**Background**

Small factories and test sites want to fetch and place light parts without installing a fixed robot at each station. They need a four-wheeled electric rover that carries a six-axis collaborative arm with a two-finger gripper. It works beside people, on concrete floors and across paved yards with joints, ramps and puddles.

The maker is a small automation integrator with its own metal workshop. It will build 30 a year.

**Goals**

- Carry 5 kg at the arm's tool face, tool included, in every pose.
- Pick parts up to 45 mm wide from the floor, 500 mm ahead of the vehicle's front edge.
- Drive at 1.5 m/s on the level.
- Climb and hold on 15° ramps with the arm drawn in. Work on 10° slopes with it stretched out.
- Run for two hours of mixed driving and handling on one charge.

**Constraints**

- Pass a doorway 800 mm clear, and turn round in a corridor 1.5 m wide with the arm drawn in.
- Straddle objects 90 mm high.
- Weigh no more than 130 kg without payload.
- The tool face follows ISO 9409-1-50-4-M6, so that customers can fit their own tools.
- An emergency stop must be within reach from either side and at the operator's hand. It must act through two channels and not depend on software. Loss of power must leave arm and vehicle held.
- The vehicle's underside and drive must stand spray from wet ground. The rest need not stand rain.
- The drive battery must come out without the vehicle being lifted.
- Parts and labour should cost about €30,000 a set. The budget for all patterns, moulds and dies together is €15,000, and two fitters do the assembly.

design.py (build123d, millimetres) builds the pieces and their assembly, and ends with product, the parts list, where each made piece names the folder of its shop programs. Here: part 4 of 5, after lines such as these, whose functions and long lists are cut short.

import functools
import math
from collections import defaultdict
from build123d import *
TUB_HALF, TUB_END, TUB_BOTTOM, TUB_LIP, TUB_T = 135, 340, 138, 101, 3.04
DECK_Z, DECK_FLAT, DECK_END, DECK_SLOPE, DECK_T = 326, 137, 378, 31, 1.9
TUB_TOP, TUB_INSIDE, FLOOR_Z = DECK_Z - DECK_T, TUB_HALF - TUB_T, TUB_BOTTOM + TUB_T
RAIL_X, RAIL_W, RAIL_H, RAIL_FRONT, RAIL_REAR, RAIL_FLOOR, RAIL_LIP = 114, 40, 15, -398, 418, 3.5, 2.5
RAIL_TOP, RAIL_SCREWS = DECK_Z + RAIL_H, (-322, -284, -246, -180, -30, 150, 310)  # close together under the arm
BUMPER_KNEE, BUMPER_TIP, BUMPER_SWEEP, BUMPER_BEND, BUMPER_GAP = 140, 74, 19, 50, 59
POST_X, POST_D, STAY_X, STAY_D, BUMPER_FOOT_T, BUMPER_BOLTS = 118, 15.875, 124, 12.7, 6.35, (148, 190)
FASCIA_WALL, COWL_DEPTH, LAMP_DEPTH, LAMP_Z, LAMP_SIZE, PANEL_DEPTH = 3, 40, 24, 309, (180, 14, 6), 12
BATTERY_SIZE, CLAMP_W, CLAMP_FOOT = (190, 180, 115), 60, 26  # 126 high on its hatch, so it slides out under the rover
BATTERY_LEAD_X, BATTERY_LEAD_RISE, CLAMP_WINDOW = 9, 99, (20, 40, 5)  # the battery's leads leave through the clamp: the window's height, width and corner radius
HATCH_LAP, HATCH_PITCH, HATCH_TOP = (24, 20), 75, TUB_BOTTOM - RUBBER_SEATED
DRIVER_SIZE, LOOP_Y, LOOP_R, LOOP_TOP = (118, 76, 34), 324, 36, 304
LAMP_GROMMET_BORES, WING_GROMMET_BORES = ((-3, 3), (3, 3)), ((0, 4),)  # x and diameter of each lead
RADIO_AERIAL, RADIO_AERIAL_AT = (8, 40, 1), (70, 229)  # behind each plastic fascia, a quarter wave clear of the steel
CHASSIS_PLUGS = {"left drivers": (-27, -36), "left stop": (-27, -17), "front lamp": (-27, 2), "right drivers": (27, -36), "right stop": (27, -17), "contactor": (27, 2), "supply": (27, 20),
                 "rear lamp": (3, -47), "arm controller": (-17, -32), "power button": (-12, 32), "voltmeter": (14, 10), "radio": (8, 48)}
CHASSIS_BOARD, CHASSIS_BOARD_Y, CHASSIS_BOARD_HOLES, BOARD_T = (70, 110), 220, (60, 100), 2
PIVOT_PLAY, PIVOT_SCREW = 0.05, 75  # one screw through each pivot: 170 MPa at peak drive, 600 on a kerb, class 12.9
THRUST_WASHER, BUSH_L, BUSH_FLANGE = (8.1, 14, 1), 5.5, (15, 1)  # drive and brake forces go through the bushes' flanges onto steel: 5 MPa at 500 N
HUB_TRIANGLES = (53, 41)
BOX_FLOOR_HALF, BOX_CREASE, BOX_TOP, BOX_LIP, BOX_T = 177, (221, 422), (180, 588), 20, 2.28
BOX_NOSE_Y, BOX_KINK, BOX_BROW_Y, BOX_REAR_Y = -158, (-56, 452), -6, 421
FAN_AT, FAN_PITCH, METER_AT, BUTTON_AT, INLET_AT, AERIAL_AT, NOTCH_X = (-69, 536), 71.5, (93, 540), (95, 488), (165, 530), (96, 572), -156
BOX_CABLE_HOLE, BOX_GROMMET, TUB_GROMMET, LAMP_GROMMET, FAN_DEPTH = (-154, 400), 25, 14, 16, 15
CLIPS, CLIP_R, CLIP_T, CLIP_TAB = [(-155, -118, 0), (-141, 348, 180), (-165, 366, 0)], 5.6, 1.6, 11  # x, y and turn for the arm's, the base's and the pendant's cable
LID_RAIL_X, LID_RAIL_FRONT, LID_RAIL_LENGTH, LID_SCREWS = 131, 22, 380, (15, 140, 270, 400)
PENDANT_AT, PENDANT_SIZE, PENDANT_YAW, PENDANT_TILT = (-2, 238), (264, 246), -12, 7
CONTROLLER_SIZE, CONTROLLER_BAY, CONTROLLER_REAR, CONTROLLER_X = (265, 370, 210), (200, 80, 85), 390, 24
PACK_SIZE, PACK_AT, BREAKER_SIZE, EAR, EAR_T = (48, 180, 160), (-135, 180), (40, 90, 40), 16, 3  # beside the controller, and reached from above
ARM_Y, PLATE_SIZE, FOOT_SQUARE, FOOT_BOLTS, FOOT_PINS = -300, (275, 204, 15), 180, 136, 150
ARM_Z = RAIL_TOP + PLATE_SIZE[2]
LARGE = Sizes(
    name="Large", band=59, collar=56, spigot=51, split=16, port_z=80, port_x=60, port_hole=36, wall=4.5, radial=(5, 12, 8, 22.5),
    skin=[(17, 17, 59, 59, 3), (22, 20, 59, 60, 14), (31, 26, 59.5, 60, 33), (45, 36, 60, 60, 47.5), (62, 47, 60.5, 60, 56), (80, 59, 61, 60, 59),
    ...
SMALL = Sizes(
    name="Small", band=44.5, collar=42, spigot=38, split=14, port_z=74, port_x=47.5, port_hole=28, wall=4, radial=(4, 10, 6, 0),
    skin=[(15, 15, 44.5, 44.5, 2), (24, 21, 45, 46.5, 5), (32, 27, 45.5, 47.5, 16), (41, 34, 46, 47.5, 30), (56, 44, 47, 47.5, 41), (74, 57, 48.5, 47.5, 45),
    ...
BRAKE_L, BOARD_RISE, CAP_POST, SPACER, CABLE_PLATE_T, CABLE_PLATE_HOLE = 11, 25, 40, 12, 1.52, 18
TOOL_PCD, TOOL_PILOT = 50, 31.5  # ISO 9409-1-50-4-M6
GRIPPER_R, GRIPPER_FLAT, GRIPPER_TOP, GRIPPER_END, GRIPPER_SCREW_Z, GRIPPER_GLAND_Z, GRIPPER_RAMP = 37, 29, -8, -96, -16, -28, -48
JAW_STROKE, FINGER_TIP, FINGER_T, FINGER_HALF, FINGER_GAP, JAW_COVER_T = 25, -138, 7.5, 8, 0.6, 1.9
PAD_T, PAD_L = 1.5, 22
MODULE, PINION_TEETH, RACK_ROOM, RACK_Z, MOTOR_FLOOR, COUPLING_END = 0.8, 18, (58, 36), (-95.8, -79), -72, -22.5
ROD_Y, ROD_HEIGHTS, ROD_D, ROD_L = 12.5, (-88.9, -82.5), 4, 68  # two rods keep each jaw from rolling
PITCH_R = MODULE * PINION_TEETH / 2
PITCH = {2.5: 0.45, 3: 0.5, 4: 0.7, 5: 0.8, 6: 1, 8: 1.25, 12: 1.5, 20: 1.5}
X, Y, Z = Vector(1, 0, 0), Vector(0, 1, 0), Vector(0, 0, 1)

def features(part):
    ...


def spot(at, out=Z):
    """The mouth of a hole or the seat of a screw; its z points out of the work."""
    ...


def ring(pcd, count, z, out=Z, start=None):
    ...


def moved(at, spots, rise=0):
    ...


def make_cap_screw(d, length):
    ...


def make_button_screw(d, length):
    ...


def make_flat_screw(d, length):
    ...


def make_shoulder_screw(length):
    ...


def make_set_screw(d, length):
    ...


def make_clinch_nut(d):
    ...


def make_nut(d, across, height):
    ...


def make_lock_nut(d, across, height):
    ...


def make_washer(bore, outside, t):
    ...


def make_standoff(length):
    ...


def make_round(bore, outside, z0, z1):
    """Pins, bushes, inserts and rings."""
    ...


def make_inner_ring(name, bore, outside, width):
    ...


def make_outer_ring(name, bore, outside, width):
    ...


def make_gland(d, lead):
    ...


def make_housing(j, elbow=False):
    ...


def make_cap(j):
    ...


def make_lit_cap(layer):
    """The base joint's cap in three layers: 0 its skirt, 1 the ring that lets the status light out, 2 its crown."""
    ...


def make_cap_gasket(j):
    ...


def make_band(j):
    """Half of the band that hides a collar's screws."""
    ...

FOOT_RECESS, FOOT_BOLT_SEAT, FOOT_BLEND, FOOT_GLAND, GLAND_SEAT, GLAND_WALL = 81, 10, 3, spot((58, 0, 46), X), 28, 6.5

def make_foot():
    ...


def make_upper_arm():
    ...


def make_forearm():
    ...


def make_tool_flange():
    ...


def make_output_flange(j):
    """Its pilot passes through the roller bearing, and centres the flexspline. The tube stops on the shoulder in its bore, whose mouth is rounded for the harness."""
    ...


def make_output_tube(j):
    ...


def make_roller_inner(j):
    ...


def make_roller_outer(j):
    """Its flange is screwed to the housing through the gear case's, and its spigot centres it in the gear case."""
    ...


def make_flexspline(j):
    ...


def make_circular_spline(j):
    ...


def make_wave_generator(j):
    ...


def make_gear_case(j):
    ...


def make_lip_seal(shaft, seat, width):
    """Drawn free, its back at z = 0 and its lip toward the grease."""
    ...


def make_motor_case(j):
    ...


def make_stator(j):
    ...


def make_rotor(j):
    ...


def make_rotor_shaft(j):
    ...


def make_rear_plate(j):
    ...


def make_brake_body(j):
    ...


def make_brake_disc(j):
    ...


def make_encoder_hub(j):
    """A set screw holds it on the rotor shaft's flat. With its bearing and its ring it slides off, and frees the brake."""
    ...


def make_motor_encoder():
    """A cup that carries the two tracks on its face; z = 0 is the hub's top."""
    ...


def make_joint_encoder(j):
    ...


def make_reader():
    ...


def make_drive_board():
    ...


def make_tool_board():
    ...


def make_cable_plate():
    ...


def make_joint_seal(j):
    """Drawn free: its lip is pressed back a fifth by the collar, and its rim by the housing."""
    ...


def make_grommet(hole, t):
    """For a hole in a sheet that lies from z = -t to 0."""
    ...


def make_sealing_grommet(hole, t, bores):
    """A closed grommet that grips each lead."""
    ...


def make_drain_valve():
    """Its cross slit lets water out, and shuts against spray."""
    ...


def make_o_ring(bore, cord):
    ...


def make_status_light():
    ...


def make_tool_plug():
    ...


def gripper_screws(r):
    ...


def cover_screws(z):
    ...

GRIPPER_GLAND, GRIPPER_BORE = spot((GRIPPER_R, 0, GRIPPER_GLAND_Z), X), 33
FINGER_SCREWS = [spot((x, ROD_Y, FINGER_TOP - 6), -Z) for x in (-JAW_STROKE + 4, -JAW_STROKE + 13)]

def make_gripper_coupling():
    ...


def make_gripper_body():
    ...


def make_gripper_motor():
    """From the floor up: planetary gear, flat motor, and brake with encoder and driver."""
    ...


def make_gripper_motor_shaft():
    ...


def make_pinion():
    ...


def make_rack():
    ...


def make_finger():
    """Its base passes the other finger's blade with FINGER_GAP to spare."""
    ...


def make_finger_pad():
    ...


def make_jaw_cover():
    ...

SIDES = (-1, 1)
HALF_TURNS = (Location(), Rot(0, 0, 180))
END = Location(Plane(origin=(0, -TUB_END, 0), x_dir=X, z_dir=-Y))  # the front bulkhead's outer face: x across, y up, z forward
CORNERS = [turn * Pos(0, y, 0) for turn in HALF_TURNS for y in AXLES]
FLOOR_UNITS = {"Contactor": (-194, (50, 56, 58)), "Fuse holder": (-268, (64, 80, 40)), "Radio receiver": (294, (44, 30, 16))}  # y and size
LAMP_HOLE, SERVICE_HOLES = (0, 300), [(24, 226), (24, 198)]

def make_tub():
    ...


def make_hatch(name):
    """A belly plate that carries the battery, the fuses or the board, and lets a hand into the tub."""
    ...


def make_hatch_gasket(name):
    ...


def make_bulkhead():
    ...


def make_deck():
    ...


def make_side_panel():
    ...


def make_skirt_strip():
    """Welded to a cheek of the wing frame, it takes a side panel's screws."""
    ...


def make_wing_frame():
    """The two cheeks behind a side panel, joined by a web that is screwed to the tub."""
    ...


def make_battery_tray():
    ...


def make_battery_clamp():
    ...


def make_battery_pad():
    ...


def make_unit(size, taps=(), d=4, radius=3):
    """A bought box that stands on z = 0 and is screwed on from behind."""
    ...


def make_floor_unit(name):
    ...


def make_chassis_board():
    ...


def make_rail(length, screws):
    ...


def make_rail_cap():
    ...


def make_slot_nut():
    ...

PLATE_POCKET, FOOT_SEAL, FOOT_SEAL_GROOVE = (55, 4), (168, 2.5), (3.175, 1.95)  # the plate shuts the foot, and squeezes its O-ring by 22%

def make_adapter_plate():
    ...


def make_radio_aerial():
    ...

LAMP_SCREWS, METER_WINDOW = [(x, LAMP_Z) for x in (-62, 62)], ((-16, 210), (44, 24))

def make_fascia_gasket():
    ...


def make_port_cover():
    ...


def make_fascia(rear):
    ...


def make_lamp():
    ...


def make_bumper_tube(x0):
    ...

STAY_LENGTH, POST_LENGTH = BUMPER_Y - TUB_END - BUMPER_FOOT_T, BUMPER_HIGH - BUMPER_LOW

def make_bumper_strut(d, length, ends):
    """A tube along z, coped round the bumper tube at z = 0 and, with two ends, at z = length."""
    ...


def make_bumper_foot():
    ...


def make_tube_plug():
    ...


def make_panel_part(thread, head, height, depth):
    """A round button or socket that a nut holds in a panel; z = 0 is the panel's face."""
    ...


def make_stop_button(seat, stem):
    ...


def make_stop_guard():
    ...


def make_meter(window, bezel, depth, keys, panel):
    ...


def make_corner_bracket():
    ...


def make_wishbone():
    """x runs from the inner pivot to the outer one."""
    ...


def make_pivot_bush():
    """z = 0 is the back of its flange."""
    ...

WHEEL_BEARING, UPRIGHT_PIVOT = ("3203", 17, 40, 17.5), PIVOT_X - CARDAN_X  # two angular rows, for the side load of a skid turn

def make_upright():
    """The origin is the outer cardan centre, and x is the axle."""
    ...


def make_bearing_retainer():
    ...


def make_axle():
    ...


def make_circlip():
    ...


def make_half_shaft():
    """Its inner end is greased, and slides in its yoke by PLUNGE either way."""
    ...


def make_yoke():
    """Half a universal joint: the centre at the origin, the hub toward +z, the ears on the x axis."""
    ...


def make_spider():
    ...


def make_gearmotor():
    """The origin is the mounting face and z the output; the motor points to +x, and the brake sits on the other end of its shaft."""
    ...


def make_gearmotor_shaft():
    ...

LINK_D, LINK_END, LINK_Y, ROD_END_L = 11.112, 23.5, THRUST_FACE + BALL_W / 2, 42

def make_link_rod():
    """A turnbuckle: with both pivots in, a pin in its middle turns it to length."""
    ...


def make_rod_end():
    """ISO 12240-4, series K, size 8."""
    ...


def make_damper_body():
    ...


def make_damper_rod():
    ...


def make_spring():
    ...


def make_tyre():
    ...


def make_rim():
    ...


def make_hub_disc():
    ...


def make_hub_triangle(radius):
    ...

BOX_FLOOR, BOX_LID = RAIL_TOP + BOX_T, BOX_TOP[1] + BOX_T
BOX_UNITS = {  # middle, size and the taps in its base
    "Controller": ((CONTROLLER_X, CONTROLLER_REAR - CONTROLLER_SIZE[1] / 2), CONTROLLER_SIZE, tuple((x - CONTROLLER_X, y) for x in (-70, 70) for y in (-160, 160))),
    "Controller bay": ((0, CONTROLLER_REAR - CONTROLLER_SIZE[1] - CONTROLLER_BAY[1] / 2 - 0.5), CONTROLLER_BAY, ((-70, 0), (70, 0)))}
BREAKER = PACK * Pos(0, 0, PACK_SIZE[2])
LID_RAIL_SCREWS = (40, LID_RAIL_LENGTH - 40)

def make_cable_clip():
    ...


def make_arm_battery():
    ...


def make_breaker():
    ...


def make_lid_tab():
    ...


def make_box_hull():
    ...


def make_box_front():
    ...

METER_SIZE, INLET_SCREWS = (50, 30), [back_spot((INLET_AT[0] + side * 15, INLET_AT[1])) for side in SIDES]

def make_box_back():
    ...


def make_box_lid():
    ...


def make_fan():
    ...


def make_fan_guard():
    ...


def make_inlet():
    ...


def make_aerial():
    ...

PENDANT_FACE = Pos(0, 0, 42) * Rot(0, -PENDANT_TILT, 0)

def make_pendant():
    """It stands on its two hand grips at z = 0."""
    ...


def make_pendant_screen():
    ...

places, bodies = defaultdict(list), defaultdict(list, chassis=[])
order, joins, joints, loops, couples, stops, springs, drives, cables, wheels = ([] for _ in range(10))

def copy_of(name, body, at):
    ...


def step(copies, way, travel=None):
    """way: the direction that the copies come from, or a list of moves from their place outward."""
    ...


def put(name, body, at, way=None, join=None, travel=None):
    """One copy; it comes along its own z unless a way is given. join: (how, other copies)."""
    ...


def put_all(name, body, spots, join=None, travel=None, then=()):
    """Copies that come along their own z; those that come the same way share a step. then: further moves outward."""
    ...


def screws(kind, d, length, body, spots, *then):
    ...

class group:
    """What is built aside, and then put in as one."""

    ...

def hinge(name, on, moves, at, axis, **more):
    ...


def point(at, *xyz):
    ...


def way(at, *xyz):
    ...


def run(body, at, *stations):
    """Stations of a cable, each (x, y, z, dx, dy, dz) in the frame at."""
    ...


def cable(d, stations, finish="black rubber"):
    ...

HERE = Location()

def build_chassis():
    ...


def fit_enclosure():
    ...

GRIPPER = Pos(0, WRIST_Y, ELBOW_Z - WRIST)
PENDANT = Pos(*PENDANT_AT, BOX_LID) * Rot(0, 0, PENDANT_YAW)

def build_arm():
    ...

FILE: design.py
def build_gripper():
    with group("coupling with dowel", -Z):
        coupling = put("Gripper coupling", "tool", GRIPPER)
        put("Dowel 6x12", "tool", GRIPPER * Pos(-TOOL_PCD / 2, 0, -5.5), Z, ("press", coupling))
    screws("Cap", 6, 30, "tool", moved(GRIPPER, ring(TOOL_PCD, 4, COUPLING_END, -Z)))
    pinion_at = GRIPPER * Rot(0, 0, 90)
    with group("gripper", -Z):
        body = put("Gripper body", "tool", GRIPPER)
        motor = [copy_of("Gripper motor", "tool", GRIPPER), copy_of("Gripper motor shaft", "pinion", pinion_at)]
        step(motor, Z)
        screws("Flat", 3, 12, "tool", moved(GRIPPER, ring(22, 2, RACK_Z[1] + 0.2, -Z, 0), -0.14))
        pinion = put("Pinion", "pinion", GRIPPER * Rot(0, 0, 90), -Z, ("glue", motor[1]))  # retaining compound; the flats carry the torque
        for k, turn in enumerate(HALF_TURNS):
            jaw, at = f"jaw {k + 1}", GRIPPER * turn
            rack = put("Rack", jaw, at, -Z)
            put_all("Guide rod", "tool", [at * spot((0, ROD_Y, z), X) for z in ROD_HEIGHTS], ("glue", body))  # they set in line with the rack on them
            joints.append({"name": jaw, "type": "slide", "on": "tool", "moves": jaw, "at": point(at, 0, ROD_Y, ROD_HEIGHTS[0]), "axis": way(at, 1, 0, 0), "range": [0, JAW_STROKE]})
            couples.append({"follows": jaw, "drive": "grip", "ratio": math.radians(PITCH_R), "between": [rack, pinion]})
            stops.extend({"joint": jaw, "at": end, "between": [rack, body]} for end in (0, JAW_STROKE))
        put("Jaw cover", "tool", GRIPPER * Pos(0, 0, GRIPPER_END - JAW_COVER_T), -Z)
        screws("Button", 3, 8, "tool", moved(GRIPPER, cover_screws(GRIPPER_END - JAW_COVER_T)))
        for k, turn in enumerate(HALF_TURNS):
            finger = put("Finger", f"jaw {k + 1}", GRIPPER * turn, -Z)
            screws("Cap", 3, 10, f"jaw {k + 1}", moved(GRIPPER * turn, FINGER_SCREWS))
            put("Finger pad", f"jaw {k + 1}", GRIPPER * turn * Pos(-JAW_STROKE - PAD_T, 0, FINGER_TIP + PAD_L / 2 + 1.5) * Rot(0, 90, 0), [way(GRIPPER * turn, 1, 0, 0) * 3, Z * -60], ("glue", finger))
        put("Gland M8", "tool", GRIPPER * GRIPPER_GLAND)
    screws("Flat", 3, 10, "tool", moved(GRIPPER, gripper_screws(GRIPPER_R - 0.09)))
    hinge("grip", "tool", "pinion", GRIPPER.position, -Z, range=[0, round(math.degrees(JAW_STROKE / PITCH_R), 1)])
    # 2.7 N m gives 187 N at each rack, and 130 N at each pad after the guides' friction. At 600 degrees a second it is 28 W: 50 W x 0.72 gives 36.
    drives.append({"joint": "grip", "by": motor, "rated": 2.7, "peak": 3.5, "speed": 600, "brake": True})  # the brake holds 0.1 N m x 43
    cable(3.4, run("tool", GRIPPER, (58, -14, 31, 0.1, -0.9, -0.4), (72, -24, 6, 0.4, 0, -1), (76, -10, -18, -0.2, 0.6, -0.7), (56, 0, GRIPPER_GLAND_Z, -1, 0, 0), (32, 0, GRIPPER_GLAND_Z, -1, 0, 0), (15.5, 0, GRIPPER_GLAND_Z + 2.5, -1, 0, 0)))


def turned_round(stations):
    return [(x, y, z, -a, -b, -c) for x, y, z, a, b, c in reversed(stations)]


def service_loop(x, y, z, lane, turn=LOOP_Y):
    """From a terminal on an end hatch up between the gearmotors, out to turn, and back under the deck. It lets the hatch down by 150 or more."""
    turn = math.copysign(turn, y)
    out = math.copysign(1, turn - y)
    return [(x, y, z, 0, 0, 1), (x + 0.45 * (lane - x), y + 0.3 * (turn - y), LOOP_TOP - 2 * LOOP_R - 2, lane - x, turn - y, 30),
            (lane, turn, LOOP_TOP - LOOP_R, 0, 0, 1), (lane, turn - out * LOOP_R, LOOP_TOP, 0, -out, 0)]


def wire_chassis():
    wire = lambda d, *stations, finish="black rubber": cable(d, run("chassis", HERE, *stations), finish)
    over, face, (hole_x, hole_y) = HATCH_TOP + BATTERY_SIZE[2] + 9, TUB_INSIDE - DRIVER_SIZE[2], BOX_CABLE_HOLE
    clipped = [(x, y, BOX_FLOOR + CLIP_R, 0, -1, 0) for x, y, turn in CLIPS]
    fuses, contactor, radio = (HATCH_TOP + FLOOR_UNITS[unit][1][2] for unit in ("Fuse holder", "Contactor", "Radio receiver"))
    plug = {name: (x, CHASSIS_BOARD_Y + y, HATCH_TOP + 22) for name, (x, y) in CHASSIS_PLUGS.items()}
    across = lambda x, way: [(x, way * y, over, 0, way, 0) for y in (-88, 88)]  # over the battery
    arch = lambda start, x, y, z: [(*start, 0, 0, 1), (start[0], start[1] + 12, 262, 0, 0.4, 1), (start[0], (start[1] + y) / 2 - 4, 288, 0, 1, 0), (start[0], y - 30, z + 30, 0, 0.35, -1), (x, y, z, 0, 1, 0)]
    for side, finish in ((1, "red rubber"), (-1, "black rubber")):  # battery to main fuse and negative bar, 25 mm2
        wire(9, (side * BATTERY_LEAD_X, -BATTERY_SIZE[1] / 2, HATCH_TOP + BATTERY_LEAD_RISE, 0, -1, 0), (side * 17, -150, 268, 0, -0.8, 1), (side * 14, -245, 306, 0, -1, 0), (side * 10, -301, 245, 0, 0, -1),
             (side * 9, -301, fuses, 0, 0, -1), finish=finish)
    for side in SIDES:  # main fuse to contactor, and back to the branch fuses
        wire(9, (side * 6, -272, fuses, 0, 0, 1), (side * 7, -238, 226, 0, 1, 0), (side * 8, -204, contactor, 0, 0, -1), finish="red rubber")
    for side, hand in zip(SIDES, ("left", "right")):
        for k, (z, finish) in enumerate(((288, "red rubber"), (276, "black rubber"))):  # a 30 A fuse and a pair of 6 mm2 for each wheel driver
            wire(5, *service_loop(side * 27, -245 + 11 * k, fuses, side * (72 + 8 * k)), (side * face, -190 - 12 * k, z, side, 0, 0), finish=finish)
            wire(5, *service_loop(side * 27, -267 + 11 * k, fuses, side * (56 + 8 * k)), *across(side * (56 + 8 * k), 1), (side * face, 136 - 12 * k, z, side, 0, 0), finish=finish)
        wire(3, *service_loop(*plug[hand + " drivers"], side * 80), (side * face, 200, 276, side, 0, 0), finish="blue rubber")  # CAN and enable
        wire(3, (side * face, 106, 266, -side, 0, 0), *across(side * 80, -1), (side * face, -106, 266, side, 0, 0), finish="blue rubber")
        wire(4, *service_loop(*plug[hand + " stop"], side * 70), (side * 76, 120, LOOP_TOP, side * 0.3, -1, 0), (side * 106, 50, 272, 0, -1, -0.8), (side * 126, 0, 250, side, 0, 0),
             (side * 142, 0, 250, side, 0, 0), (side * 175, 0, 238, side, 0, 0), (side * 204, 0, 254, side * 0.5, 0, 0.86), finish="yellow rubber")  # stop buttons, two channels
    (lamp_x, _), (coax_x, _) = LAMP_GROMMET_BORES
    to_lamp = [(lamp_x, LAMP_HOLE[1], z, 0, 0, 1) for z in (-TUB_T - 6, 4)] + [(0, LAMP_Z, LAMP_DEPTH, 0, 0, 1)]
    to_aerial = [(coax_x, LAMP_HOLE[1], z, 0, 0, 1) for z in (-TUB_T - 6, 2)] + [(30, 286, 10, 1, -0.8, 0), (RADIO_AERIAL_AT[0], RADIO_AERIAL_AT[1] + RADIO_AERIAL[1] / 2, 26, 0, -1, 0)]
    for end, lamp, coax in ((END, [*service_loop(*plug["front lamp"], -54), (-30, 170, 296, 0.4, -1, -0.2), *across(lamp_x, -1)],
                             [*service_loop(-16, 286, radio, -44), (-20, 180, 280, 0.4, -1, -0.2), *across(coax_x, -1)]),
                            (HALF_TURNS[1] * END, service_loop(*plug["rear lamp"], -lamp_x, 135), service_loop(-coax_x, 286, radio, -coax_x, 190))):
        cable(3, run("chassis", HERE, *lamp) + run("chassis", end, *to_lamp))
        cable(3, run("chassis", HERE, *coax) + run("chassis", end, *to_aerial), "grey rubber")  # the receiver's coaxial leads
    wire(4, *service_loop(*plug["contactor"], 48), *across(48, -1), *turned_round(service_loop(20, -180, contactor, 48, 230)))  # contactor coil
    wire(4, *service_loop(24, -282, fuses, 38), *across(38, 1), *turned_round(service_loop(*plug["supply"], 38)), finish="red rubber")  # 5 A fuse to the board
    wire(3, (*plug["radio"], 0, 0, 1), (8, 281, 176, 0, 1, 0), (8, 294, radio, 0, 0, -1))
    wire(3, *arch(plug["voltmeter"], 16, 338, 210))
    wire(3, *arch(plug["power button"], -24, 334, 198))
    wire(4, *arch(plug["arm controller"], -21, 334, 226), finish="yellow rubber")  # CAN and stop loop to the supply socket
    wire(5, *service_loop(-24, -282, fuses, -38), *across(-38, 1), (-28, 270, 256, 0, 1, -0.3), (-27, 334, 226, 0, 1, 0), finish="red rubber")  # 10 A fuse to the supply socket
    wire(8, (-24, 360, 226, 0, 1, 0), (-60, 410, 262, -1, 0, 0.3), (-126, 430, 256, -1, 0.2, 0.2), (-148, 426, 296, 0, -0.4, 1), (hole_x + 5, hole_y, RAIL_TOP - 6, 0, 0, 1), (hole_x + 5, hole_y, RAIL_TOP + 6, 0, 0, 1),
         (-143, 378, 360, 0.2, -1, -0.6), clipped[1], (-166, 296, 370, -0.5, -1, 0.5), (-174, 250, 380, 0, -1, 0), (-174, 70, 380, 0, -1, 0), (-CONTROLLER_BAY[0] / 2, -10, 372, 1, 0, 0))  # CAN and stop loop to the controller
    (pack_x, pack_y), breaker, roof = PACK_AT, BREAKER.position.Z + BREAKER_SIZE[2] / 2, BOX_FLOOR + CONTROLLER_SIZE[2] + 4
    wire(9, (pack_x, pack_y - BREAKER_SIZE[1] / 2, breaker, 0, -1, 0), (pack_x, 40, 516, 0, -1, -0.2), (-100, -2, 484, 0.8, -0.2, -0.7), (-76, -6, BOX_FLOOR + CONTROLLER_BAY[2], 0, 0, -1), finish="red rubber")  # 25 A breaker to the controller
    wire(5, (INLET_AT[0], BOX_REAR_Y, INLET_AT[1], 0, -1, 0), (168, 370, roof - 3, 0, -1, 0.4), (120, 320, roof, -1, -0.3, 0), (-100, 296, roof, -1, -0.3, 0),
         (pack_x, pack_y + BREAKER_SIZE[1] / 2, breaker, 0, -1, 0))  # inlet to the 10 A breaker
    wire(3, (BUTTON_AT[0], BOX_REAR_Y - 8, BUTTON_AT[1] - 8, -15, -12, -20), (50, 398, 455, -1, 0, 0), (-105, 398, 455, -1, 0, 0), (pack_x, 360, 455, 0, -1, 0), (pack_x, pack_y + PACK_SIZE[1] / 2, 455, 0, -1, 0))  # button to the battery
    wire(8, (FOOT_GLAND.position.X, ARM_Y, ARM_Z + 46, 1, 0, 0), (88, ARM_Y, ARM_Z + 46, 1, 0, 0), (112, -265, 396, 0, 1, -0.2), (70, -186, 366, -1, 0.2, -0.2), (-110, -184, 360, -1, 0, 0), (-150, -156, 358, 0, 1, 0),
         (*clipped[0][:3], 0, 1, 0), (-156, -50, 384, 0.1, 1, 0.6), (-CONTROLLER_BAY[0] / 2, 4, 404, 1, 0, 0))  # the arm's cable
    for dz, finish in ((0, "red rubber"), (3, "black rubber")):  # battery meter to its 1 A fuse, and back
        wire(2, (METER_AT[0] - 12 - dz, BOX_REAR_Y - 8, METER_AT[1] - 15, -0.5, -0.4, -1), (20, 396, 472 + dz, -1, 0, 0), (-100, 397, 472 + dz, -1, 0, 0), (pack_x + 12, 350, 492 + dz, 0, -1, 0.4),
             (pack_x + 12, pack_y + BREAKER_SIZE[1] / 2, breaker - 4 + dz, 0, -1, 0), finish=finish)
    bay, front = BOX_FLOOR + CONTROLLER_BAY[2], CONTROLLER_REAR - CONTROLLER_SIZE[1]
    wire(10, (40, front - 32, bay, 0, 0, 1), (40, front, bay + 32, 0, 1, 0))  # the bay's loom into the controller
    for (x, z), below, to in ((FAN_AT, 40, -60), (AERIAL_AT, 3, 40)):
        wire(3, (x, BOX_REAR_Y - 8, z - below, to - x, -12, -20), (to, 404, z - below - 40 + 28 * (to == 40), 0, 0, -1), (to, 404, 430, 0, 0, -1), (to, CONTROLLER_REAR, 412, 0, -1, 0))
    boot = PENDANT * PENDANT_FACE
    coil = [s for k in range(3) for s in ((-150 + 8 * k, 405 + 7 * k, 215 - 6 * k, 0, 0, -1), (0, 396 + 11 * k, 186 - 3 * k, 1, 0, 0), (150 - 8 * k, 405 + 7 * k, 205 - 4 * k, 0, 0, 1), (0, 400 + 11 * k, 226 - 9 * k, -1, 0, 0))]
    cable(7, run("chassis", boot, (70, PENDANT_SIZE[1] / 2 + 24, -8, 0, 1, 0)) + run("chassis", HERE, (190, 475, 530, 0.5, 0.4, -1), (228, 520, 370, 0, 0, -1), (100, 480, 238, -1, -0.1, -0.1),
          (-90, 425, 268, -1, -0.2, 0), *coil, (-158, 404, 270, 0, 0, 1), (hole_x - 5, hole_y, RAIL_TOP - 8, 0, 0, 1), (hole_x - 5, hole_y, RAIL_TOP + 12, 0, 0, 1), (-163, 388, 360, -0.1, -1, -0.2), clipped[2], (-162, 326, 384, 0.1, -0.5, 1), (CONTROLLER_X - CONTROLLER_SIZE[0] / 2, 312, 416, 1, 0, 0)))


build_chassis()
fit_enclosure()
build_arm()
build_gripper()
wire_chassis()

BLUE, SLATE, SILVER, BLACK, RED = "#5b6f96 paint", "#3c4459 paint", "#d6d8da paint", "#26282c paint", "#c01f2a paint"
RIDE_HEIGHT = {f"wishbone {k + 1}": 0 for k in range(len(CORNERS))}


def made(folder, material, finish):
    return {"folder": folder, "material": material, "finish": finish}


def bought(name, finish, grams, threads=None):
    return {"bought": name, "finish": finish, "grams": grams, **({"threads": threads} if threads else {})}


def male(d, z0, z1, pitch=None):
    return {"male": True, "d": d, "pitch": pitch or PITCH[d], "from": [0, 0, z0], "to": [0, 0, z1]}


def female(*sizes):
    return {**male(*sizes), "male": False}


def tapped(part):
    return [{"male": False, "d": h.tap, "pitch": PITCH[h.tap], "from": h.at, "to": h.at + h.along * h.tap_depth} for h in features(part).holes if h.tap]


if __name__ == "__main__":
    assembly = Compound(children=[
        *[at * make_tub() for at in places["Tub"]],  # Tub
        *[at * make_bulkhead() for at in places["Bulkhead"]],  # Bulkhead
        *[at * make_deck() for at in places["Deck"]],  # Deck
        *[at * make_side_panel() for at in places["Side panel"]],  # Side panel
        *[at * make_wing_frame() for at in places["Wing frame"]],  # Wing frame
        *[at * make_skirt_strip() for at in places["Skirt strip"]],  # Skirt strip
        *[at * make_hatch("Front hatch") for at in places["Front hatch"]],  # Front hatch
        *[at * make_hatch("Battery hatch") for at in places["Battery hatch"]],  # Battery hatch
        *[at * make_hatch("Rear hatch") for at in places["Rear hatch"]],  # Rear hatch
        *[at * make_hatch_gasket("Front hatch") for at in places["End hatch gasket"]],  # End hatch gasket
        *[at * make_hatch_gasket("Battery hatch") for at in places["Battery hatch gasket"]],  # Battery hatch gasket
        *[at * make_battery_tray() for at in places["Battery tray"]],  # Battery tray
        *[at * make_battery_clamp() for at in places["Battery clamp"]],  # Battery clamp
        *[at * make_chassis_board() for at in places["Chassis board"]],  # Chassis board
        *[at * make_rail(RAIL_REAR - RAIL_FRONT, tuple(y - RAIL_FRONT for y in RAIL_SCREWS)) for at in places["Rail"]],  # Rail
        *[at * make_rail(LID_RAIL_LENGTH, LID_RAIL_SCREWS) for at in places["Lid rail"]],  # Lid rail
        *[at * make_fascia(False) for at in places["Front fascia"]],  # Front fascia
        *[at * make_fascia(True) for at in places["Rear fascia"]],  # Rear fascia
        *[at * make_fascia_gasket() for at in places["Fascia gasket"]],  # Fascia gasket
        *[at * make_port_cover() for at in places["Port cover"]],  # Port cover
        *[at * make_bumper_tube(0) for at in places["Bumper tube"]],  # Bumper tube
        *[at * make_bumper_tube(BUMPER_GAP) for at in places["Bumper horn"]],  # Bumper horn
        *[at * make_bumper_strut(POST_D, POST_LENGTH, 2) for at in places["Bumper post"]],  # Bumper post
        *[at * make_bumper_strut(STAY_D, STAY_LENGTH, 1) for at in places["Bumper stay"]],  # Bumper stay
        *[at * make_bumper_foot() for at in places["Bumper foot"]],  # Bumper foot
        *[at * make_corner_bracket() for at in places["Corner bracket"]],  # Corner bracket
        *[at * make_wishbone() for at in places["Wishbone"]],  # Wishbone
        *[at * make_upright() for at in places["Upright"]],  # Upright
        *[at * make_bearing_retainer() for at in places["Bearing retainer"]],  # Bearing retainer
        *[at * make_axle() for at in places["Axle"]],  # Axle
        *[at * make_half_shaft() for at in places["Half-shaft"]],  # Half-shaft
        *[at * make_link_rod() for at in places["Link rod"]],  # Link rod
        *[at * make_hub_disc() for at in places["Hub disc"]],  # Hub disc
        *[at * make_hub_triangle(HUB_TRIANGLES[0]) for at in places["Hub triangle"]],  # Hub triangle
        *[at * make_hub_triangle(HUB_TRIANGLES[1]) for at in places["Hub washer plate"]],  # Hub washer plate
        *[at * make_box_hull() for at in places["Enclosure hull"]],  # Enclosure hull
        *[at * make_box_front() for at in places["Enclosure front"]],  # Enclosure front
        *[at * make_box_back() for at in places["Enclosure back"]],  # Enclosure back
        *[at * make_box_lid() for at in places["Enclosure lid"]],  # Enclosure lid
        *[at * make_lid_tab() for at in places["Lid tab"]],  # Lid tab
        *[at * make_adapter_plate() for at in places["Adapter plate"]],  # Adapter plate
        *[at * make_foot() for at in places["Foot"]],  # Foot
        *[at * make_upper_arm() for at in places["Upper arm"]],  # Upper arm
        *[at * make_forearm() for at in places["Forearm"]],  # Forearm
        *[at * make_housing(SMALL, True) for at in places["Elbow housing"]],  # Elbow housing
        *[at * make_tool_flange() for at in places["Tool flange"]],  # Tool flange
        *[at * make_lit_cap(0) for at in places["Base cap skirt"]],  # Base cap skirt
        *[at * make_lit_cap(1) for at in places["Base cap light ring"]],  # Base cap light ring
        *[at * make_lit_cap(2) for at in places["Base cap crown"]],  # Base cap crown
        *[at * make_drive_board() for at in places["Drive board"]],  # Drive board
        *[at * make_tool_board() for at in places["Tool board"]],  # Tool board
        *[at * make_cable_plate() for at in places["Cable plate"]],  # Cable plate
        *[at * make_housing(LARGE) for at in places["Large housing"]],  # Large housing
        *[at * make_cap(LARGE) for at in places["Large cap"]],  # Large cap
        *[at * make_cap_gasket(LARGE) for at in places["Large cap gasket"]],  # Large cap gasket
        *[at * make_band(LARGE) for at in places["Large blue band"]],  # Large blue band
        *[at * make_band(LARGE) for at in places["Large white band"]],  # Large white band
        *[at * make_output_flange(LARGE) for at in places["Large output flange"]],  # Large output flange
        *[at * make_gear_case(LARGE) for at in places["Large gear case"]],  # Large gear case
        *[at * make_motor_case(LARGE) for at in places["Large motor case"]],  # Large motor case
        *[at * make_rear_plate(LARGE) for at in places["Large rear plate"]],  # Large rear plate
        *[at * make_encoder_hub(LARGE) for at in places["Large encoder hub"]],  # Large encoder hub
        *[at * make_output_tube(LARGE) for at in places["Large output tube"]],  # Large output tube
        *[at * make_rotor_shaft(LARGE) for at in places["Large rotor shaft"]],  # Large rotor shaft
        *[at * make_wave_generator(LARGE) for at in places["Large wave generator"]],  # Large wave generator
        *[at * make_flexspline(LARGE) for at in places["Large flexspline"]],  # Large flexspline
        *[at * make_circular_spline(LARGE) for at in places["Large circular spline"]],  # Large circular spline
        *[at * make_stator(LARGE) for at in places["Large stator"]],  # Large stator
        *[at * make_rotor(LARGE) for at in places["Large rotor"]],  # Large rotor
        *[at * make_roller_inner(LARGE) for at in places["Large roller inner ring"]],  # Large roller inner ring
        *[at * make_roller_outer(LARGE) for at in places["Large roller outer ring"]],  # Large roller outer ring
        *[at * make_brake_body(LARGE) for at in places["Large brake"]],  # Large brake
        *[at * make_brake_disc(LARGE) for at in places["Large brake disc"]],  # Large brake disc
        *[at * make_joint_encoder(LARGE) for at in places["Large joint encoder ring"]],  # Large joint encoder ring
        *[at * make_joint_seal(LARGE) for at in places["Large joint seal"]],  # Large joint seal
        *[at * make_lip_seal(*LARGE.rotor_seal) for at in places["Large rotor seal"]],  # Large rotor seal
        *[at * make_lip_seal(*LARGE.tube_seal) for at in places["Large tube seal"]],  # Large tube seal
        *[at * make_inner_ring(*LARGE.bearing) for at in places["Bearing 6805 inner ring"]],  # Bearing 6805 inner ring
        *[at * make_outer_ring(*LARGE.bearing) for at in places["Bearing 6805 outer ring"]],  # Bearing 6805 outer ring
        *[at * make_inner_ring(*LARGE.tube_bearing) for at in places["Bearing 6802 inner ring"]],  # Bearing 6802 inner ring
        *[at * make_outer_ring(*LARGE.tube_bearing) for at in places["Bearing 6802 outer ring"]],  # Bearing 6802 outer ring
        *[at * make_housing(SMALL) for at in places["Small housing"]],  # Small housing
        *[at * make_cap(SMALL) for at in places["Small cap"]],  # Small cap
        *[at * make_cap_gasket(SMALL) for at in places["Small cap gasket"]],  # Small cap gasket
        *[at * make_band(SMALL) for at in places["Small blue band"]],  # Small blue band
        *[at * make_band(SMALL) for at in places["Small white band"]],  # Small white band
        *[at * make_output_flange(SMALL) for at in places["Small output flange"]],  # Small output flange
        *[at * make_gear_case(SMALL) for at in places["Small gear case"]],  # Small gear case
        *[at * make_motor_case(SMALL) for at in places["Small motor case"]],  # Small motor case
        *[at * make_rear_plate(SMALL) for at in places["Small rear plate"]],  # Small rear plate
        *[at * make_encoder_hub(SMALL) for at in places["Small encoder hub"]],  # Small encoder hub
        *[at * make_output_tube(SMALL) for at in places["Small output tube"]],  # Small output tube
        *[at * make_rotor_shaft(SMALL) for at in places["Small rotor shaft"]],  # Small rotor shaft
        *[at * make_wave_generator(SMALL) for at in places["Small wave generator"]],  # Small wave generator
        *[at * make_flexspline(SMALL) for at in places["Small flexspline"]],  # Small flexspline
        *[at * make_circular_spline(SMALL) for at in places["Small circular spline"]],  # Small circular spline
        *[at * make_stator(SMALL) for at in places["Small stator"]],  # Small stator
        *[at * make_rotor(SMALL) for at in places["Small rotor"]],  # Small rotor
        *[at * make_roller_inner(SMALL) for at in places["Small roller inner ring"]],  # Small roller inner ring
        *[at * make_roller_outer(SMALL) for at in places["Small roller outer ring"]],  # Small roller outer ring
        *[at * make_brake_body(SMALL) for at in places["Small brake"]],  # Small brake
        *[at * make_brake_disc(SMALL) for at in places["Small brake disc"]],  # Small brake disc
        *[at * make_joint_encoder(SMALL) for at in places["Small joint encoder ring"]],  # Small joint encoder ring
        *[at * make_joint_seal(SMALL) for at in places["Small joint seal"]],  # Small joint seal
        *[at * make_lip_seal(*SMALL.rotor_seal) for at in places["Small rotor seal"]],  # Small rotor seal
        *[at * make_lip_seal(*SMALL.tube_seal) for at in places["Small tube seal"]],  # Small tube seal
        *[at * make_inner_ring(*SMALL.bearing) for at in places["Bearing 6803 inner ring"]],  # Bearing 6803 inner ring

        *[at * make_outer_ring(*SMALL.bearing) for at in places["Bearing 6803 outer ring"]],  # Bearing 6803 outer ring
        *[at * make_inner_ring(*SMALL.tube_bearing) for at in places["Bearing 6801 inner ring"]],  # Bearing 6801 inner ring
        *[at * make_outer_ring(*SMALL.tube_bearing) for at in places["Bearing 6801 outer ring"]],  # Bearing 6801 outer ring
        *[at * make_inner_ring(*WHEEL_BEARING) for at in places["Bearing 3203 inner ring"]],  # Bearing 3203 inner ring
        *[at * make_outer_ring(*WHEEL_BEARING) for at in places["Bearing 3203 outer ring"]],  # Bearing 3203 outer ring
        *[at * make_gripper_coupling() for at in places["Gripper coupling"]],  # Gripper coupling
        *[at * make_gripper_body() for at in places["Gripper body"]],  # Gripper body
        *[at * make_jaw_cover() for at in places["Jaw cover"]],  # Jaw cover
        *[at * make_finger() for at in places["Finger"]],  # Finger
        *[at * make_finger_pad() for at in places["Finger pad"]],  # Finger pad
        *[at * make_pinion() for at in places["Pinion"]],  # Pinion
        *[at * make_rack() for at in places["Rack"]],  # Rack
        *[at * make_gripper_motor() for at in places["Gripper motor"]],  # Gripper motor
        *[at * make_gripper_motor_shaft() for at in places["Gripper motor shaft"]],  # Gripper motor shaft
        *[at * make_round(0, ROD_D, -ROD_L / 2, ROD_L / 2) for at in places["Guide rod"]],  # Guide rod
        *[at * make_motor_encoder() for at in places["Motor encoder ring"]],  # Motor encoder ring
        *[at * make_reader() for at in places["Encoder reader"]],  # Encoder reader
        *[at * make_grommet(CABLE_PLATE_HOLE, CABLE_PLATE_T) for at in places["Grommet 18"]],  # Grommet 18
        *[at * make_grommet(BOX_GROMMET, BOX_T) for at in places["Grommet 25"]],  # Grommet 25
        *[at * make_sealing_grommet(TUB_GROMMET, TUB_T + DECK_T, WING_GROMMET_BORES) for at in places["Grommet 14"]],  # Grommet 14
        *[at * make_sealing_grommet(LAMP_GROMMET, TUB_T, LAMP_GROMMET_BORES) for at in places["Grommet 16"]],  # Grommet 16
        *[at * make_drain_valve() for at in places["Drain valve"]],  # Drain valve
        *[at * make_o_ring(*FOOT_SEAL) for at in places["Foot O-ring"]],  # Foot O-ring
        *[at * make_radio_aerial() for at in places["Radio aerial"]],  # Radio aerial
        *[at * make_battery_pad() for at in places["Battery pad"]],  # Battery pad
        *[at * make_cable_clip() for at in places["Cable clip"]],  # Cable clip
        *[at * make_status_light() for at in places["Status light"]],  # Status light
        *[at * make_tool_plug() for at in places["Tool plug"]],  # Tool plug
        *[at * make_gland(20, 8) for at in places["Gland M20"]],  # Gland M20
        *[at * make_gland(8, 3.4) for at in places["Gland M8"]],  # Gland M8
        *[at * make_gearmotor() for at in places["Gearmotor"]],  # Gearmotor
        *[at * make_gearmotor_shaft() for at in places["Gearmotor shaft"]],  # Gearmotor shaft
        *[at * make_yoke() for at in places["Yoke"]],  # Yoke
        *[at * make_spider() for at in places["Spider"]],  # Spider
        *[at * make_circlip() for at in places["Circlip 17"]],  # Circlip 17
        *[at * make_round(0, 6, 0, 12) for at in places["Dowel 6x12"]],  # Dowel 6x12
        *[at * make_pivot_bush() for at in places["Pivot bush"]],  # Pivot bush
        *[at * make_washer(*THRUST_WASHER) for at in places["Thrust washer"]],  # Thrust washer
        *[at * make_rod_end() for at in places["Rod end"]],  # Rod end
        *[at * make_rod_end() for at in places["Left-hand rod end"]],  # Left-hand rod end
        *[at * make_damper_body() for at in places["Damper body"]],  # Damper body
        *[at * make_damper_rod() for at in places["Damper rod"]],  # Damper rod
        *[at * make_spring() for at in places["Spring"]],  # Spring
        *[at * make_tyre() for at in places["Tyre"]],  # Tyre
        *[at * make_rim() for at in places["Rim"]],  # Rim
        *[at * make_shoulder_screw(30) for at in places["Shoulder screw 8x30"]],  # Shoulder screw 8x30
        *[at * make_shoulder_screw(PIVOT_SCREW) for at in places["Shoulder screw 8x75"]],  # Shoulder screw 8x75
        *[at * make_unit(BATTERY_SIZE) for at in places["Battery"]],  # Battery
        *[at * make_unit(DRIVER_SIZE, ((-52, 0), (52, 0))) for at in places["Wheel driver"]],  # Wheel driver
        *[at * make_floor_unit("Contactor") for at in places["Contactor"]],  # Contactor
        *[at * make_floor_unit("Fuse holder") for at in places["Fuse holder"]],  # Fuse holder
        *[at * make_floor_unit("Radio receiver") for at in places["Radio receiver"]],  # Radio receiver
        *[at * make_unit(*BOX_UNITS["Controller"][1:], 5) for at in places["Controller"]],  # Controller
        *[at * make_unit(*BOX_UNITS["Controller bay"][1:], 5) for at in places["Controller bay"]],  # Controller bay
        *[at * make_arm_battery() for at in places["Arm battery"]],  # Arm battery
        *[at * make_breaker() for at in places["Breaker block"]],  # Breaker block
        *[at * make_lamp() for at in places["Front lamp"]],  # Front lamp
        *[at * make_lamp() for at in places["Rear lamp"]],  # Rear lamp
        *[at * make_meter(METER_WINDOW[1], (48, 29), 14, 0, FASCIA_WALL) for at in places["Voltmeter"]],  # Voltmeter
        *[at * make_meter(METER_SIZE, (56, 36), 18, 3, BOX_T) for at in places["Battery meter"]],  # Battery meter
        *[at * make_panel_part(16, 19, 8, 18) for at in places["Supply socket"]],  # Supply socket
        *[at * make_panel_part(16, 20, 2.5, 18) for at in places["Power button"]],  # Power button
        *[at * make_nut(16, 19, 3) for at in places["Panel nut M16"]],  # Panel nut M16
        *[at * make_nut(22, 27, 4) for at in places["Panel nut M22"]],  # Panel nut M22
        *[at * make_stop_button(3, 24) for at in places["Stop button"]],  # Stop button
        *[at * make_stop_guard() for at in places["Stop guard"]],  # Stop guard
        *[at * make_fan() for at in places["Fan"]],  # Fan
        *[at * make_fan_guard() for at in places["Fan guard"]],  # Fan guard
        *[at * make_inlet() for at in places["Charge inlet"]],  # Charge inlet
        *[at * make_aerial() for at in places["Aerial"]],  # Aerial
        *[at * make_pendant() for at in places["Pendant"]],  # Pendant
        *[at * make_pendant_screen() for at in places["Pendant screen"]],  # Pendant screen
        *[at * make_stop_button(0, 0) for at in places["Pendant stop"]],  # Pendant stop
        *[at * make_rail_cap() for at in places["Rail cap"]],  # Rail cap
        *[at * make_slot_nut() for at in places["Slot nut"]],  # Slot nut
        *[at * make_tube_plug() for at in places["Tube plug"]],  # Tube plug
        *[at * make_standoff(12) for at in places["Standoff M3x12"]],  # Standoff M3x12
        *[at * make_standoff(25) for at in places["Standoff M3x25"]],  # Standoff M3x25
        *[at * make_standoff(40) for at in places["Standoff M3x40"]],  # Standoff M3x40
        *[at * make_round(4, 5, -6, 0) for at in places["Insert M4"]],  # Insert M4
        *[at * make_nut(6, 10, 3) for at in places["Thin nut M6"]],  # Thin nut M6
        *[at * make_nut(8, 13, 4) for at in places["Thin nut M8"]],  # Thin nut M8
        *[at * make_nut(8, 13, 4) for at in places["Left-hand thin nut M8"]],  # Left-hand thin nut M8
        *[at * make_lock_nut(3, 5.5, 4) for at in places["Lock nut M3"]],  # Lock nut M3
        *[at * make_lock_nut(4, 7, 5) for at in places["Lock nut M4"]],  # Lock nut M4
        *[at * make_lock_nut(6, 10, 7) for at in places["Lock nut M6"]],  # Lock nut M6
        *[at * make_washer(6.4, 12, 1.6) for at in places["Washer M6"]],  # Washer M6
        *[at * make_set_screw(3, 4) for at in places["Set screw M3x4"]],  # Set screw M3x4
        *[at * make_set_screw(5, 6) for at in places["Set screw M5x6"]],  # Set screw M5x6
        *[at * make_clinch_nut(4) for at in places["Clinch nut M4"]],  # Clinch nut M4
        *[at * make_clinch_nut(5) for at in places["Clinch nut M5"]],  # Clinch nut M5
        *[at * make_clinch_nut(6) for at in places["Clinch nut M6"]],  # Clinch nut M6
        *[at * make_button_screw(3, 8) for at in places["Button screw M3x8"]],  # Button screw M3x8
        *[at * make_button_screw(3, 10) for at in places["Button screw M3x10"]],  # Button screw M3x10
        *[at * make_button_screw(4, 10) for at in places["Button screw M4x10"]],  # Button screw M4x10
        *[at * make_button_screw(4, 12) for at in places["Button screw M4x12"]],  # Button screw M4x12
        *[at * make_button_screw(4, 8) for at in places["Button screw M4x8"]],  # Button screw M4x8
        *[at * make_button_screw(5, 8) for at in places["Button screw M5x8"]],  # Button screw M5x8
        *[at * make_button_screw(5, 10) for at in places["Button screw M5x10"]],  # Button screw M5x10
        *[at * make_button_screw(6, 16) for at in places["Button screw M6x16"]],  # Button screw M6x16
        *[at * make_cap_screw(3, 10) for at in places["Cap screw M3x10"]],  # Cap screw M3x10
        *[at * make_cap_screw(3, 12) for at in places["Cap screw M3x12"]],  # Cap screw M3x12
        *[at * make_cap_screw(3, 16) for at in places["Cap screw M3x16"]],  # Cap screw M3x16
        *[at * make_cap_screw(3, 20) for at in places["Cap screw M3x20"]],  # Cap screw M3x20
        *[at * make_cap_screw(3, 25) for at in places["Cap screw M3x25"]],  # Cap screw M3x25
        *[at * make_cap_screw(3, 6) for at in places["Cap screw M3x6"]],  # Cap screw M3x6
        *[at * make_cap_screw(4, 12) for at in places["Cap screw M4x12"]],  # Cap screw M4x12
        *[at * make_cap_screw(4, 20) for at in places["Cap screw M4x20"]],  # Cap screw M4x20
        *[at * make_cap_screw(4, 30) for at in places["Cap screw M4x30"]],  # Cap screw M4x30
        *[at * make_cap_screw(4, 40) for at in places["Cap screw M4x40"]],  # Cap screw M4x40
        *[at * make_cap_screw(4, 8) for at in places["Cap screw M4x8"]],  # Cap screw M4x8
        *[at * make_cap_screw(5, 14) for at in places["Cap screw M5x14"]],  # Cap screw M5x14
        *[at * make_cap_screw(5, 20) for at in places["Cap screw M5x20"]],  # Cap screw M5x20
        *[at * make_cap_screw(5, 8) for at in places["Cap screw M5x8"]],  # Cap screw M5x8
        *[at * make_cap_screw(6, 10) for at in places["Cap screw M6x10"]],  # Cap screw M6x10
        *[at * make_cap_screw(6, 20) for at in places["Cap screw M6x20"]],  # Cap screw M6x20
        *[at * make_cap_screw(6, 30) for at in places["Cap screw M6x30"]],  # Cap screw M6x30
        *[at * make_cap_screw(6, 35) for at in places["Cap screw M6x35"]],  # Cap screw M6x35
        *[at * make_cap_screw(8, 12) for at in places["Cap screw M8x12"]],  # Cap screw M8x12
        *[at * make_cap_screw(8, 25) for at in places["Cap screw M8x25"]],  # Cap screw M8x25
        *[at * make_flat_screw(3, 10) for at in places["Flat screw M3x10"]],  # Flat screw M3x10
        *[at * make_flat_screw(3, 12) for at in places["Flat screw M3x12"]],  # Flat screw M3x12
        *[at * make_flat_screw(3, 6) for at in places["Flat screw M3x6"]],  # Flat screw M3x6
        *[at * make_flat_screw(4, 10) for at in places["Flat screw M4x10"]],  # Flat screw M4x10
        *[at * make_flat_screw(5, 12) for at in places["Flat screw M5x12"]],  # Flat screw M5x12
    ])

    product = {
        "name": "Four-wheeled rover with cobot arm",
        "yearly": 30,
        "pieces": {
            "Tub": made("tub", "mild steel S235", BLACK),
            "Bulkhead": made("bulkhead", "mild steel S235", BLACK),
            "Deck": made("deck", "mild steel S235", "white paint"),
            "Side panel": made("side_panel", "mild steel S235", RED),
            "Wing frame": made("wing_frame", "mild steel S235", RED),
            "Skirt strip": made("skirt_strip", "mild steel S235", RED),
            "Front hatch": made("front_hatch", "mild steel S235", BLACK),
            "Battery hatch": made("battery_hatch", "mild steel S235", BLACK),
            "Rear hatch": made("rear_hatch", "mild steel S235", BLACK),
            "End hatch gasket": made("end_hatch_gasket", "rubber NBR", "black rubber"),
            "Battery hatch gasket": made("battery_hatch_gasket", "rubber NBR", "black rubber"),
            "Battery tray": made("battery_tray", "mild steel S235", BLACK),
            "Battery clamp": made("battery_clamp", "mild steel S235", "zinc steel"),
            "Chassis board": made("chassis_board", "FR4", "green plastic"),
            "Rail": made("rail", "aluminium 6063-T6", "aluminium"),
            "Lid rail": made("lid_rail", "aluminium 6063-T6", "aluminium"),
            "Front fascia": made("front_fascia", "PETG", BLACK),
            "Rear fascia": made("rear_fascia", "PETG", BLACK),
            "Fascia gasket": made("fascia_gasket", "foam", "black rubber"),
            "Port cover": made("port_cover", "aluminium 5052-H32", "black anodised"),
            "Bumper tube": made("bumper_tube", "structural steel S355", BLACK),
            "Bumper horn": made("bumper_horn", "structural steel S355", BLACK),
            "Bumper post": made("bumper_post", "structural steel S355", BLACK),
            "Bumper stay": made("bumper_stay", "structural steel S355", BLACK),
            "Bumper foot": made("bumper_foot", "mild steel S235", BLACK),
            "Corner bracket": made("corner_bracket", "aluminium 6061-T6", BLACK),
            "Wishbone": made("wishbone", "aluminium 6061-T6", BLACK),
            "Upright": made("upright", "aluminium 6061-T6", BLACK),
            "Bearing retainer": made("bearing_retainer", "mild steel S235", "zinc steel"),
            "Axle": made("axle", "alloy steel 42CrMo4", "zinc steel"),
            "Half-shaft": made("half_shaft", "alloy steel 42CrMo4", "zinc steel"),
            "Link rod": made("link_rod", "stainless steel 303", "stainless steel"),
            "Hub disc": made("hub_disc", "aluminium 5052-H32", BLACK),
            "Hub triangle": made("hub_triangle", "aluminium 5052-H32", RED),
            "Hub washer plate": made("hub_washer_plate", "aluminium 5052-H32", BLACK),
            "Enclosure hull": made("enclosure_hull", "aluminium 5052-H32", SLATE),
            "Enclosure front": made("enclosure_front", "aluminium 5052-H32", SLATE),
            "Enclosure back": made("enclosure_back", "aluminium 5052-H32", SLATE),
            "Enclosure lid": made("enclosure_lid", "aluminium 5052-H32", SLATE),
            "Lid tab": made("lid_tab", "aluminium 5052-H32", SLATE),
            "Adapter plate": made("adapter_plate", "aluminium 6061-T6", "aluminium"),
            "Foot": made("foot", "aluminium A356", SILVER),
            "Upper arm": made("upper_arm", "aluminium 6061-T6", BLUE),
            "Forearm": made("forearm", "aluminium A356", BLUE),
            "Elbow housing": made("elbow_housing", "aluminium A356", BLUE),
            "Tool flange": made("tool_flange", "aluminium 6061-T6", "aluminium"),
            "Base cap skirt": made("base_cap_skirt", "resin", BLUE),
            "Base cap light ring": made("base_cap_light_ring", "resin", "white plastic"),
            "Base cap crown": made("base_cap_crown", "resin", BLUE),
            "Drive board": made("drive_board", "FR4", "green plastic"),
            "Tool board": made("tool_board", "FR4", "green plastic"),
            "Cable plate": made("cable_plate", "aluminium 5052-H32", "aluminium"),
            "Large housing": made("large_housing", "aluminium A356", BLUE),
            "Large cap": made("large_cap", "resin", BLUE),
            "Large cap gasket": made("large_cap_gasket", "foam", "black rubber"),
            "Large blue band": made("large_band", "resin", BLUE),
            "Large white band": made("large_band", "resin", "white paint"),
            "Large output flange": made("large_output_flange", "aluminium 7075-T6", "aluminium"),
            "Large gear case": made("large_gear_case", "aluminium 6061-T6", "aluminium"),
            "Large motor case": made("large_motor_case", "aluminium 6061-T6", "aluminium"),
            "Large rear plate": made("large_rear_plate", "aluminium 6061-T6", "aluminium"),
            "Large encoder hub": made("large_encoder_hub", "aluminium 6061-T6", "aluminium"),
            "Large output tube": made("large_output_tube", "stainless steel 304", "stainless steel"),
            "Large rotor shaft": made("large_rotor_shaft", "alloy steel 42CrMo4", "steel"),
            "Large wave generator": bought("strain wave reducer set, size 25, 120:1, 217 N m peak", "steel", 130),
            "Large flexspline": bought("strain wave reducer set, size 25, 120:1, 217 N m peak", "steel", 110, tapped(make_flexspline(LARGE))),
            "Large circular spline": bought("strain wave reducer set, size 25, 120:1, 217 N m peak", "steel", 200),
            "Large stator": bought("frameless servo motor 70 x 18, 48 V 470 W, 1.25 N m", "copper", 330),
            "Large rotor": bought("frameless servo motor 70 x 18, 48 V 470 W, 1.25 N m", "blackened steel", 85),
            "Large roller inner ring": bought("sealed crossed roller bearing with flange, 20 x 107 x 18, roller circle 80, 240 N m of tilt", "steel", 350),
            "Large roller outer ring": bought("sealed crossed roller bearing with flange, 20 x 107 x 18, roller circle 80, 240 N m of tilt", "steel", 315),
            "Large brake": bought("spring-applied brake 48 V 8 W, 1.3 N m", "blackened steel", 150),
            "Large brake disc": bought("spring-applied brake 48 V 8 W, 1.3 N m", "steel", 14),
            "Large joint encoder ring": bought("two-track magnetic encoder disc 35, 32 pole pairs, on a hub with a flat in its bore of 15", "aluminium", 12, tapped(make_joint_encoder(LARGE))),
            "Large joint seal": bought("axial lip seal NBR 110", "black rubber", 3),
            "Large rotor seal": bought("lip sealing ring NBR, 25 x 32 x 4", "black rubber", 1.3),
            "Large tube seal": bought("lip sealing ring NBR, 15 x 21 x 3", "black rubber", 0.6),
            "Bearing 6805 inner ring": {"bought": "BEARING 6805"},
            "Bearing 6805 outer ring": {"bought": "BEARING 6805"},
            "Bearing 6802 inner ring": {"bought": "BEARING 6802"},
            "Bearing 6802 outer ring": {"bought": "BEARING 6802"},
            "Small housing": made("small_housing", "aluminium A356", BLUE),
            "Small cap": made("small_cap", "resin", BLUE),
            "Small cap gasket": made("small_cap_gasket", "foam", "black rubber"),
            "Small blue band": made("small_band", "resin", BLUE),
            "Small white band": made("small_band", "resin", "white paint"),
            "Small output flange": made("small_output_flange", "aluminium 7075-T6", "aluminium"),
            "Small gear case": made("small_gear_case", "aluminium 6061-T6", "aluminium"),
            "Small motor case": made("small_motor_case", "aluminium 6061-T6", "aluminium"),
            "Small rear plate": made("small_rear_plate", "aluminium 6061-T6", "aluminium"),
            "Small encoder hub": made("small_encoder_hub", "aluminium 6061-T6", "aluminium"),
            "Small output tube": made("small_output_tube", "stainless steel 304", "stainless steel"),
            "Small rotor shaft": made("small_rotor_shaft", "alloy steel 42CrMo4", "steel"),
            "Small wave generator": bought("strain wave reducer set, size 17, 80:1, 56 N m peak", "steel", 45),
            "Small flexspline": bought("strain wave reducer set, size 17, 80:1, 56 N m peak", "steel", 45, tapped(make_flexspline(SMALL))),
            "Small circular spline": bought("strain wave reducer set, size 17, 80:1, 56 N m peak", "steel", 70),
            "Small stator": bought("frameless servo motor 50 x 15, 48 V 250 W, 0.5 N m", "copper", 150),
            "Small rotor": bought("frameless servo motor 50 x 15, 48 V 250 W, 0.5 N m", "blackened steel", 38),
            "Small roller inner ring": bought("sealed crossed roller bearing with flange, 15 x 80 x 17.5, roller circle 60, 124 N m of tilt", "steel", 210),
            "Small roller outer ring": bought("sealed crossed roller bearing with flange, 15 x 80 x 17.5, roller circle 60, 124 N m of tilt", "steel", 180),
            "Small brake": bought("spring-applied brake 48 V 5 W, 0.5 N m", "blackened steel", 90),
            "Small brake disc": bought("spring-applied brake 48 V 5 W, 0.5 N m", "steel", 8),
            "Small joint encoder ring": bought("two-track magnetic encoder disc 35, 32 pole pairs, on a hub with a flat in its bore of 12", "aluminium", 12, tapped(make_joint_encoder(SMALL))),
            "Small joint seal": bought("axial lip seal NBR 82", "black rubber", 2),
            "Small rotor seal": bought("lip sealing ring NBR, 17 x 23 x 3", "black rubber", 0.7),
            "Small tube seal": bought("lip sealing ring NBR, 12 x 18 x 3", "black rubber", 0.5),
            "Bearing 6803 inner ring": {"bought": "BEARING 6803"},
            "Bearing 6803 outer ring": {"bought": "BEARING 6803"},
            "Bearing 6801 inner ring": {"bought": "BEARING 6801"},
            "Bearing 6801 outer ring": {"bought": "BEARING 6801"},
            "Bearing 3203 inner ring": bought("double-row angular contact ball bearing 3203-2RS, 17 x 40 x 17.5", "steel", 25),
            "Bearing 3203 outer ring": bought("double-row angular contact ball bearing 3203-2RS, 17 x 40 x 17.5", "steel", 70),
            "Gripper coupling": made("gripper_coupling", "aluminium 6061-T6", "aluminium"),
            "Gripper body": made("gripper_body", "aluminium 6061-T6", "black anodised"),
            "Jaw cover": made("jaw_cover", "aluminium 5052-H32", "black anodised"),
            "Finger": made("finger", "aluminium 7075-T6", "black anodised"),
            "Finger pad": made("finger_pad", "rubber NBR", "black rubber"),
            "Pinion": made("pinion", "steel C45", "steel"),
            "Rack": made("rack", "phosphor bronze", "bronze"),
            "Gripper motor": bought("flat servo motor 24 V 50 W with planetary gear 43:1, spring-applied brake 0.1 N m, encoder and driver", "blackened steel", 380, tapped(make_gripper_motor())),
            "Gripper motor shaft": bought("flat servo motor 24 V 50 W with planetary gear 43:1, spring-applied brake 0.1 N m, encoder and driver", "steel", 8),
            "Guide rod": bought("hardened ground shaft 4 h6 x 68", "steel", 7),
            "Motor encoder ring": bought("two-track magnetic encoder disc 20 x 35, 32 pole pairs, on a cup of bore 30", "dark grey plastic", 9),
            "Encoder reader": bought("magnetic encoder read head iC-MU150, 5 V", "black plastic", 0.1),
            "Grommet 18": bought("EPDM grommet for an 18 mm hole", "black rubber", 0.6),
            "Grommet 25": bought("EPDM grommet for a 25 mm hole", "black rubber", 1.2),
            "Grommet 14": bought("EPDM sealing grommet for a 14 mm hole and a 4 mm cable", "black rubber", 1.1),
            "Grommet 16": bought("EPDM sealing grommet for a 16 mm hole and two 3 mm cables", "black rubber", 1),
            "Drain valve": bought("silicone cross-slit drain grommet for an 8 mm hole", "black rubber", 0.3),
            "Foot O-ring": {"bought": "ORING 168x2.5"},
            "Radio aerial": bought("self-adhesive dipole antenna 2.4 GHz, 8 x 40, with its coaxial lead", "black plastic", 1),
            "Battery pad": bought("self-adhesive EPDM foam pad 52 x 22 x 3", "black rubber", 0.6),
            "Cable clip": bought("cushioned P-clip for 7 to 8 mm cable", "stainless steel", 4),
            "Status light": bought("RGB LED ring 5 V 1 W", "white plastic", 3),
            "Tool plug": bought("M8 8-pin panel socket with its seal and an angled plug, 24 V, 1.5 A a pin", "nickel", 14, [male(8, 0, -7)]),
            "Gland M20": bought("cable gland with its seal, nickel-plated brass, 20 x 1.5", "nickel", 32, [male(20, 0, -6)]),
            "Gland M8": bought("cable gland, nickel-plated brass, 8 x 1.25", "nickel", 5, [male(8, 0, -6)]),
            "Gearmotor": bought("servo gearmotor 24 V 400 W with encoder, spring-applied brake 24 V 7 W 1.3 N m and right-angle gearbox 30:1", BLACK, 3400, tapped(make_gearmotor())),
            "Gearmotor shaft": bought("servo gearmotor 24 V 400 W with encoder, spring-applied brake 24 V 7 W 1.3 N m and right-angle gearbox 30:1", "steel", 80),
            "Yoke": bought("universal joint DIN 808, 28 x 60, hexagon bores 14", "steel", 75, tapped(make_yoke())),
            "Spider": bought("universal joint DIN 808, 28 x 60, hexagon bores 14", "steel", 14),
            "Circlip 17": bought("circlip DIN 471, 17 x 1", "blackened steel", 0.8),
            "Dowel 6x12": {"bought": "ISO2338 6x12"},
            "Pivot bush": bought("wrapped flanged bush, PTFE-lined bronze, 8 x 10 x 5.5, flange 15 x 1", "bronze", 1.8),
            "Thrust washer": bought("stainless shim washer DIN 988, 8 x 14 x 1", "stainless steel", 0.8),
            "Rod end": bought("rod end ISO 12240-4 K, bore 8, male 8 mm thread", "zinc steel", 33, [male(8, ROD_END_L, 17)]),
            "Left-hand rod end": bought("rod end ISO 12240-4 K, bore 8, male 8 mm left-hand thread", "zinc steel", 33, [male(8, ROD_END_L, 17)]),
            "Damper body": bought("coil-over damper, 95 between eyes, spring 44 N/mm and 63 free, preload set by its collar", "aluminium", 110),
            "Damper rod": bought("coil-over damper, 95 between eyes, spring 44 N/mm and 63 free, preload set by its collar", "chrome", 55),
            "Spring": bought("coil-over damper, 95 between eyes, spring 44 N/mm and 63 free, preload set by its collar", "chrome", 85),
            "Tyre": bought("wheel 13 x 5.00-6, chevron tyre on a steel rim", "#3b3c3f rubber", 2100),
            "Rim": bought("wheel 13 x 5.00-6, chevron tyre on a steel rim", BLACK, 1000),
            "Shoulder screw 8x30": bought("shoulder screw ISO 7379, 8 x 30", "stainless steel", 18, [male(6, -30, -41)]),
            "Shoulder screw 8x75": bought("shoulder screw ISO 7379, 8 x 75, class 12.9, zinc flake coated to ISO 10683", "zinc steel", 36, [male(6, -PIVOT_SCREW, -PIVOT_SCREW - 11)]),
            "Battery": bought("lithium battery 24 V 30 Ah, 200 A peak, with protection board, thermistor and power plug", "#27406b plastic", 7500),
            "Wheel driver": bought("servo driver 24 V 30 A, 60 A peak, with CAN, safe torque off and a brake output that drops with it", BLACK, 380, tapped(make_unit(DRIVER_SIZE, ((-52, 0), (52, 0))))),
            "Contactor": bought("sealed DC contactor 24 V 200 A with coil diode", "black plastic", 400, tapped(make_floor_unit("Contactor"))),
            "Fuse holder": bought("covered fuse block with fuses 100 A, four of 30 A, 10 A and 5 A, and a negative bar", "black plastic", 220, tapped(make_floor_unit("Fuse holder"))),
            "Radio receiver": bought("diversity radio receiver 2.4 GHz 5 V with S.BUS and two antenna sockets", "black plastic", 15, tapped(make_floor_unit("Radio receiver"))),
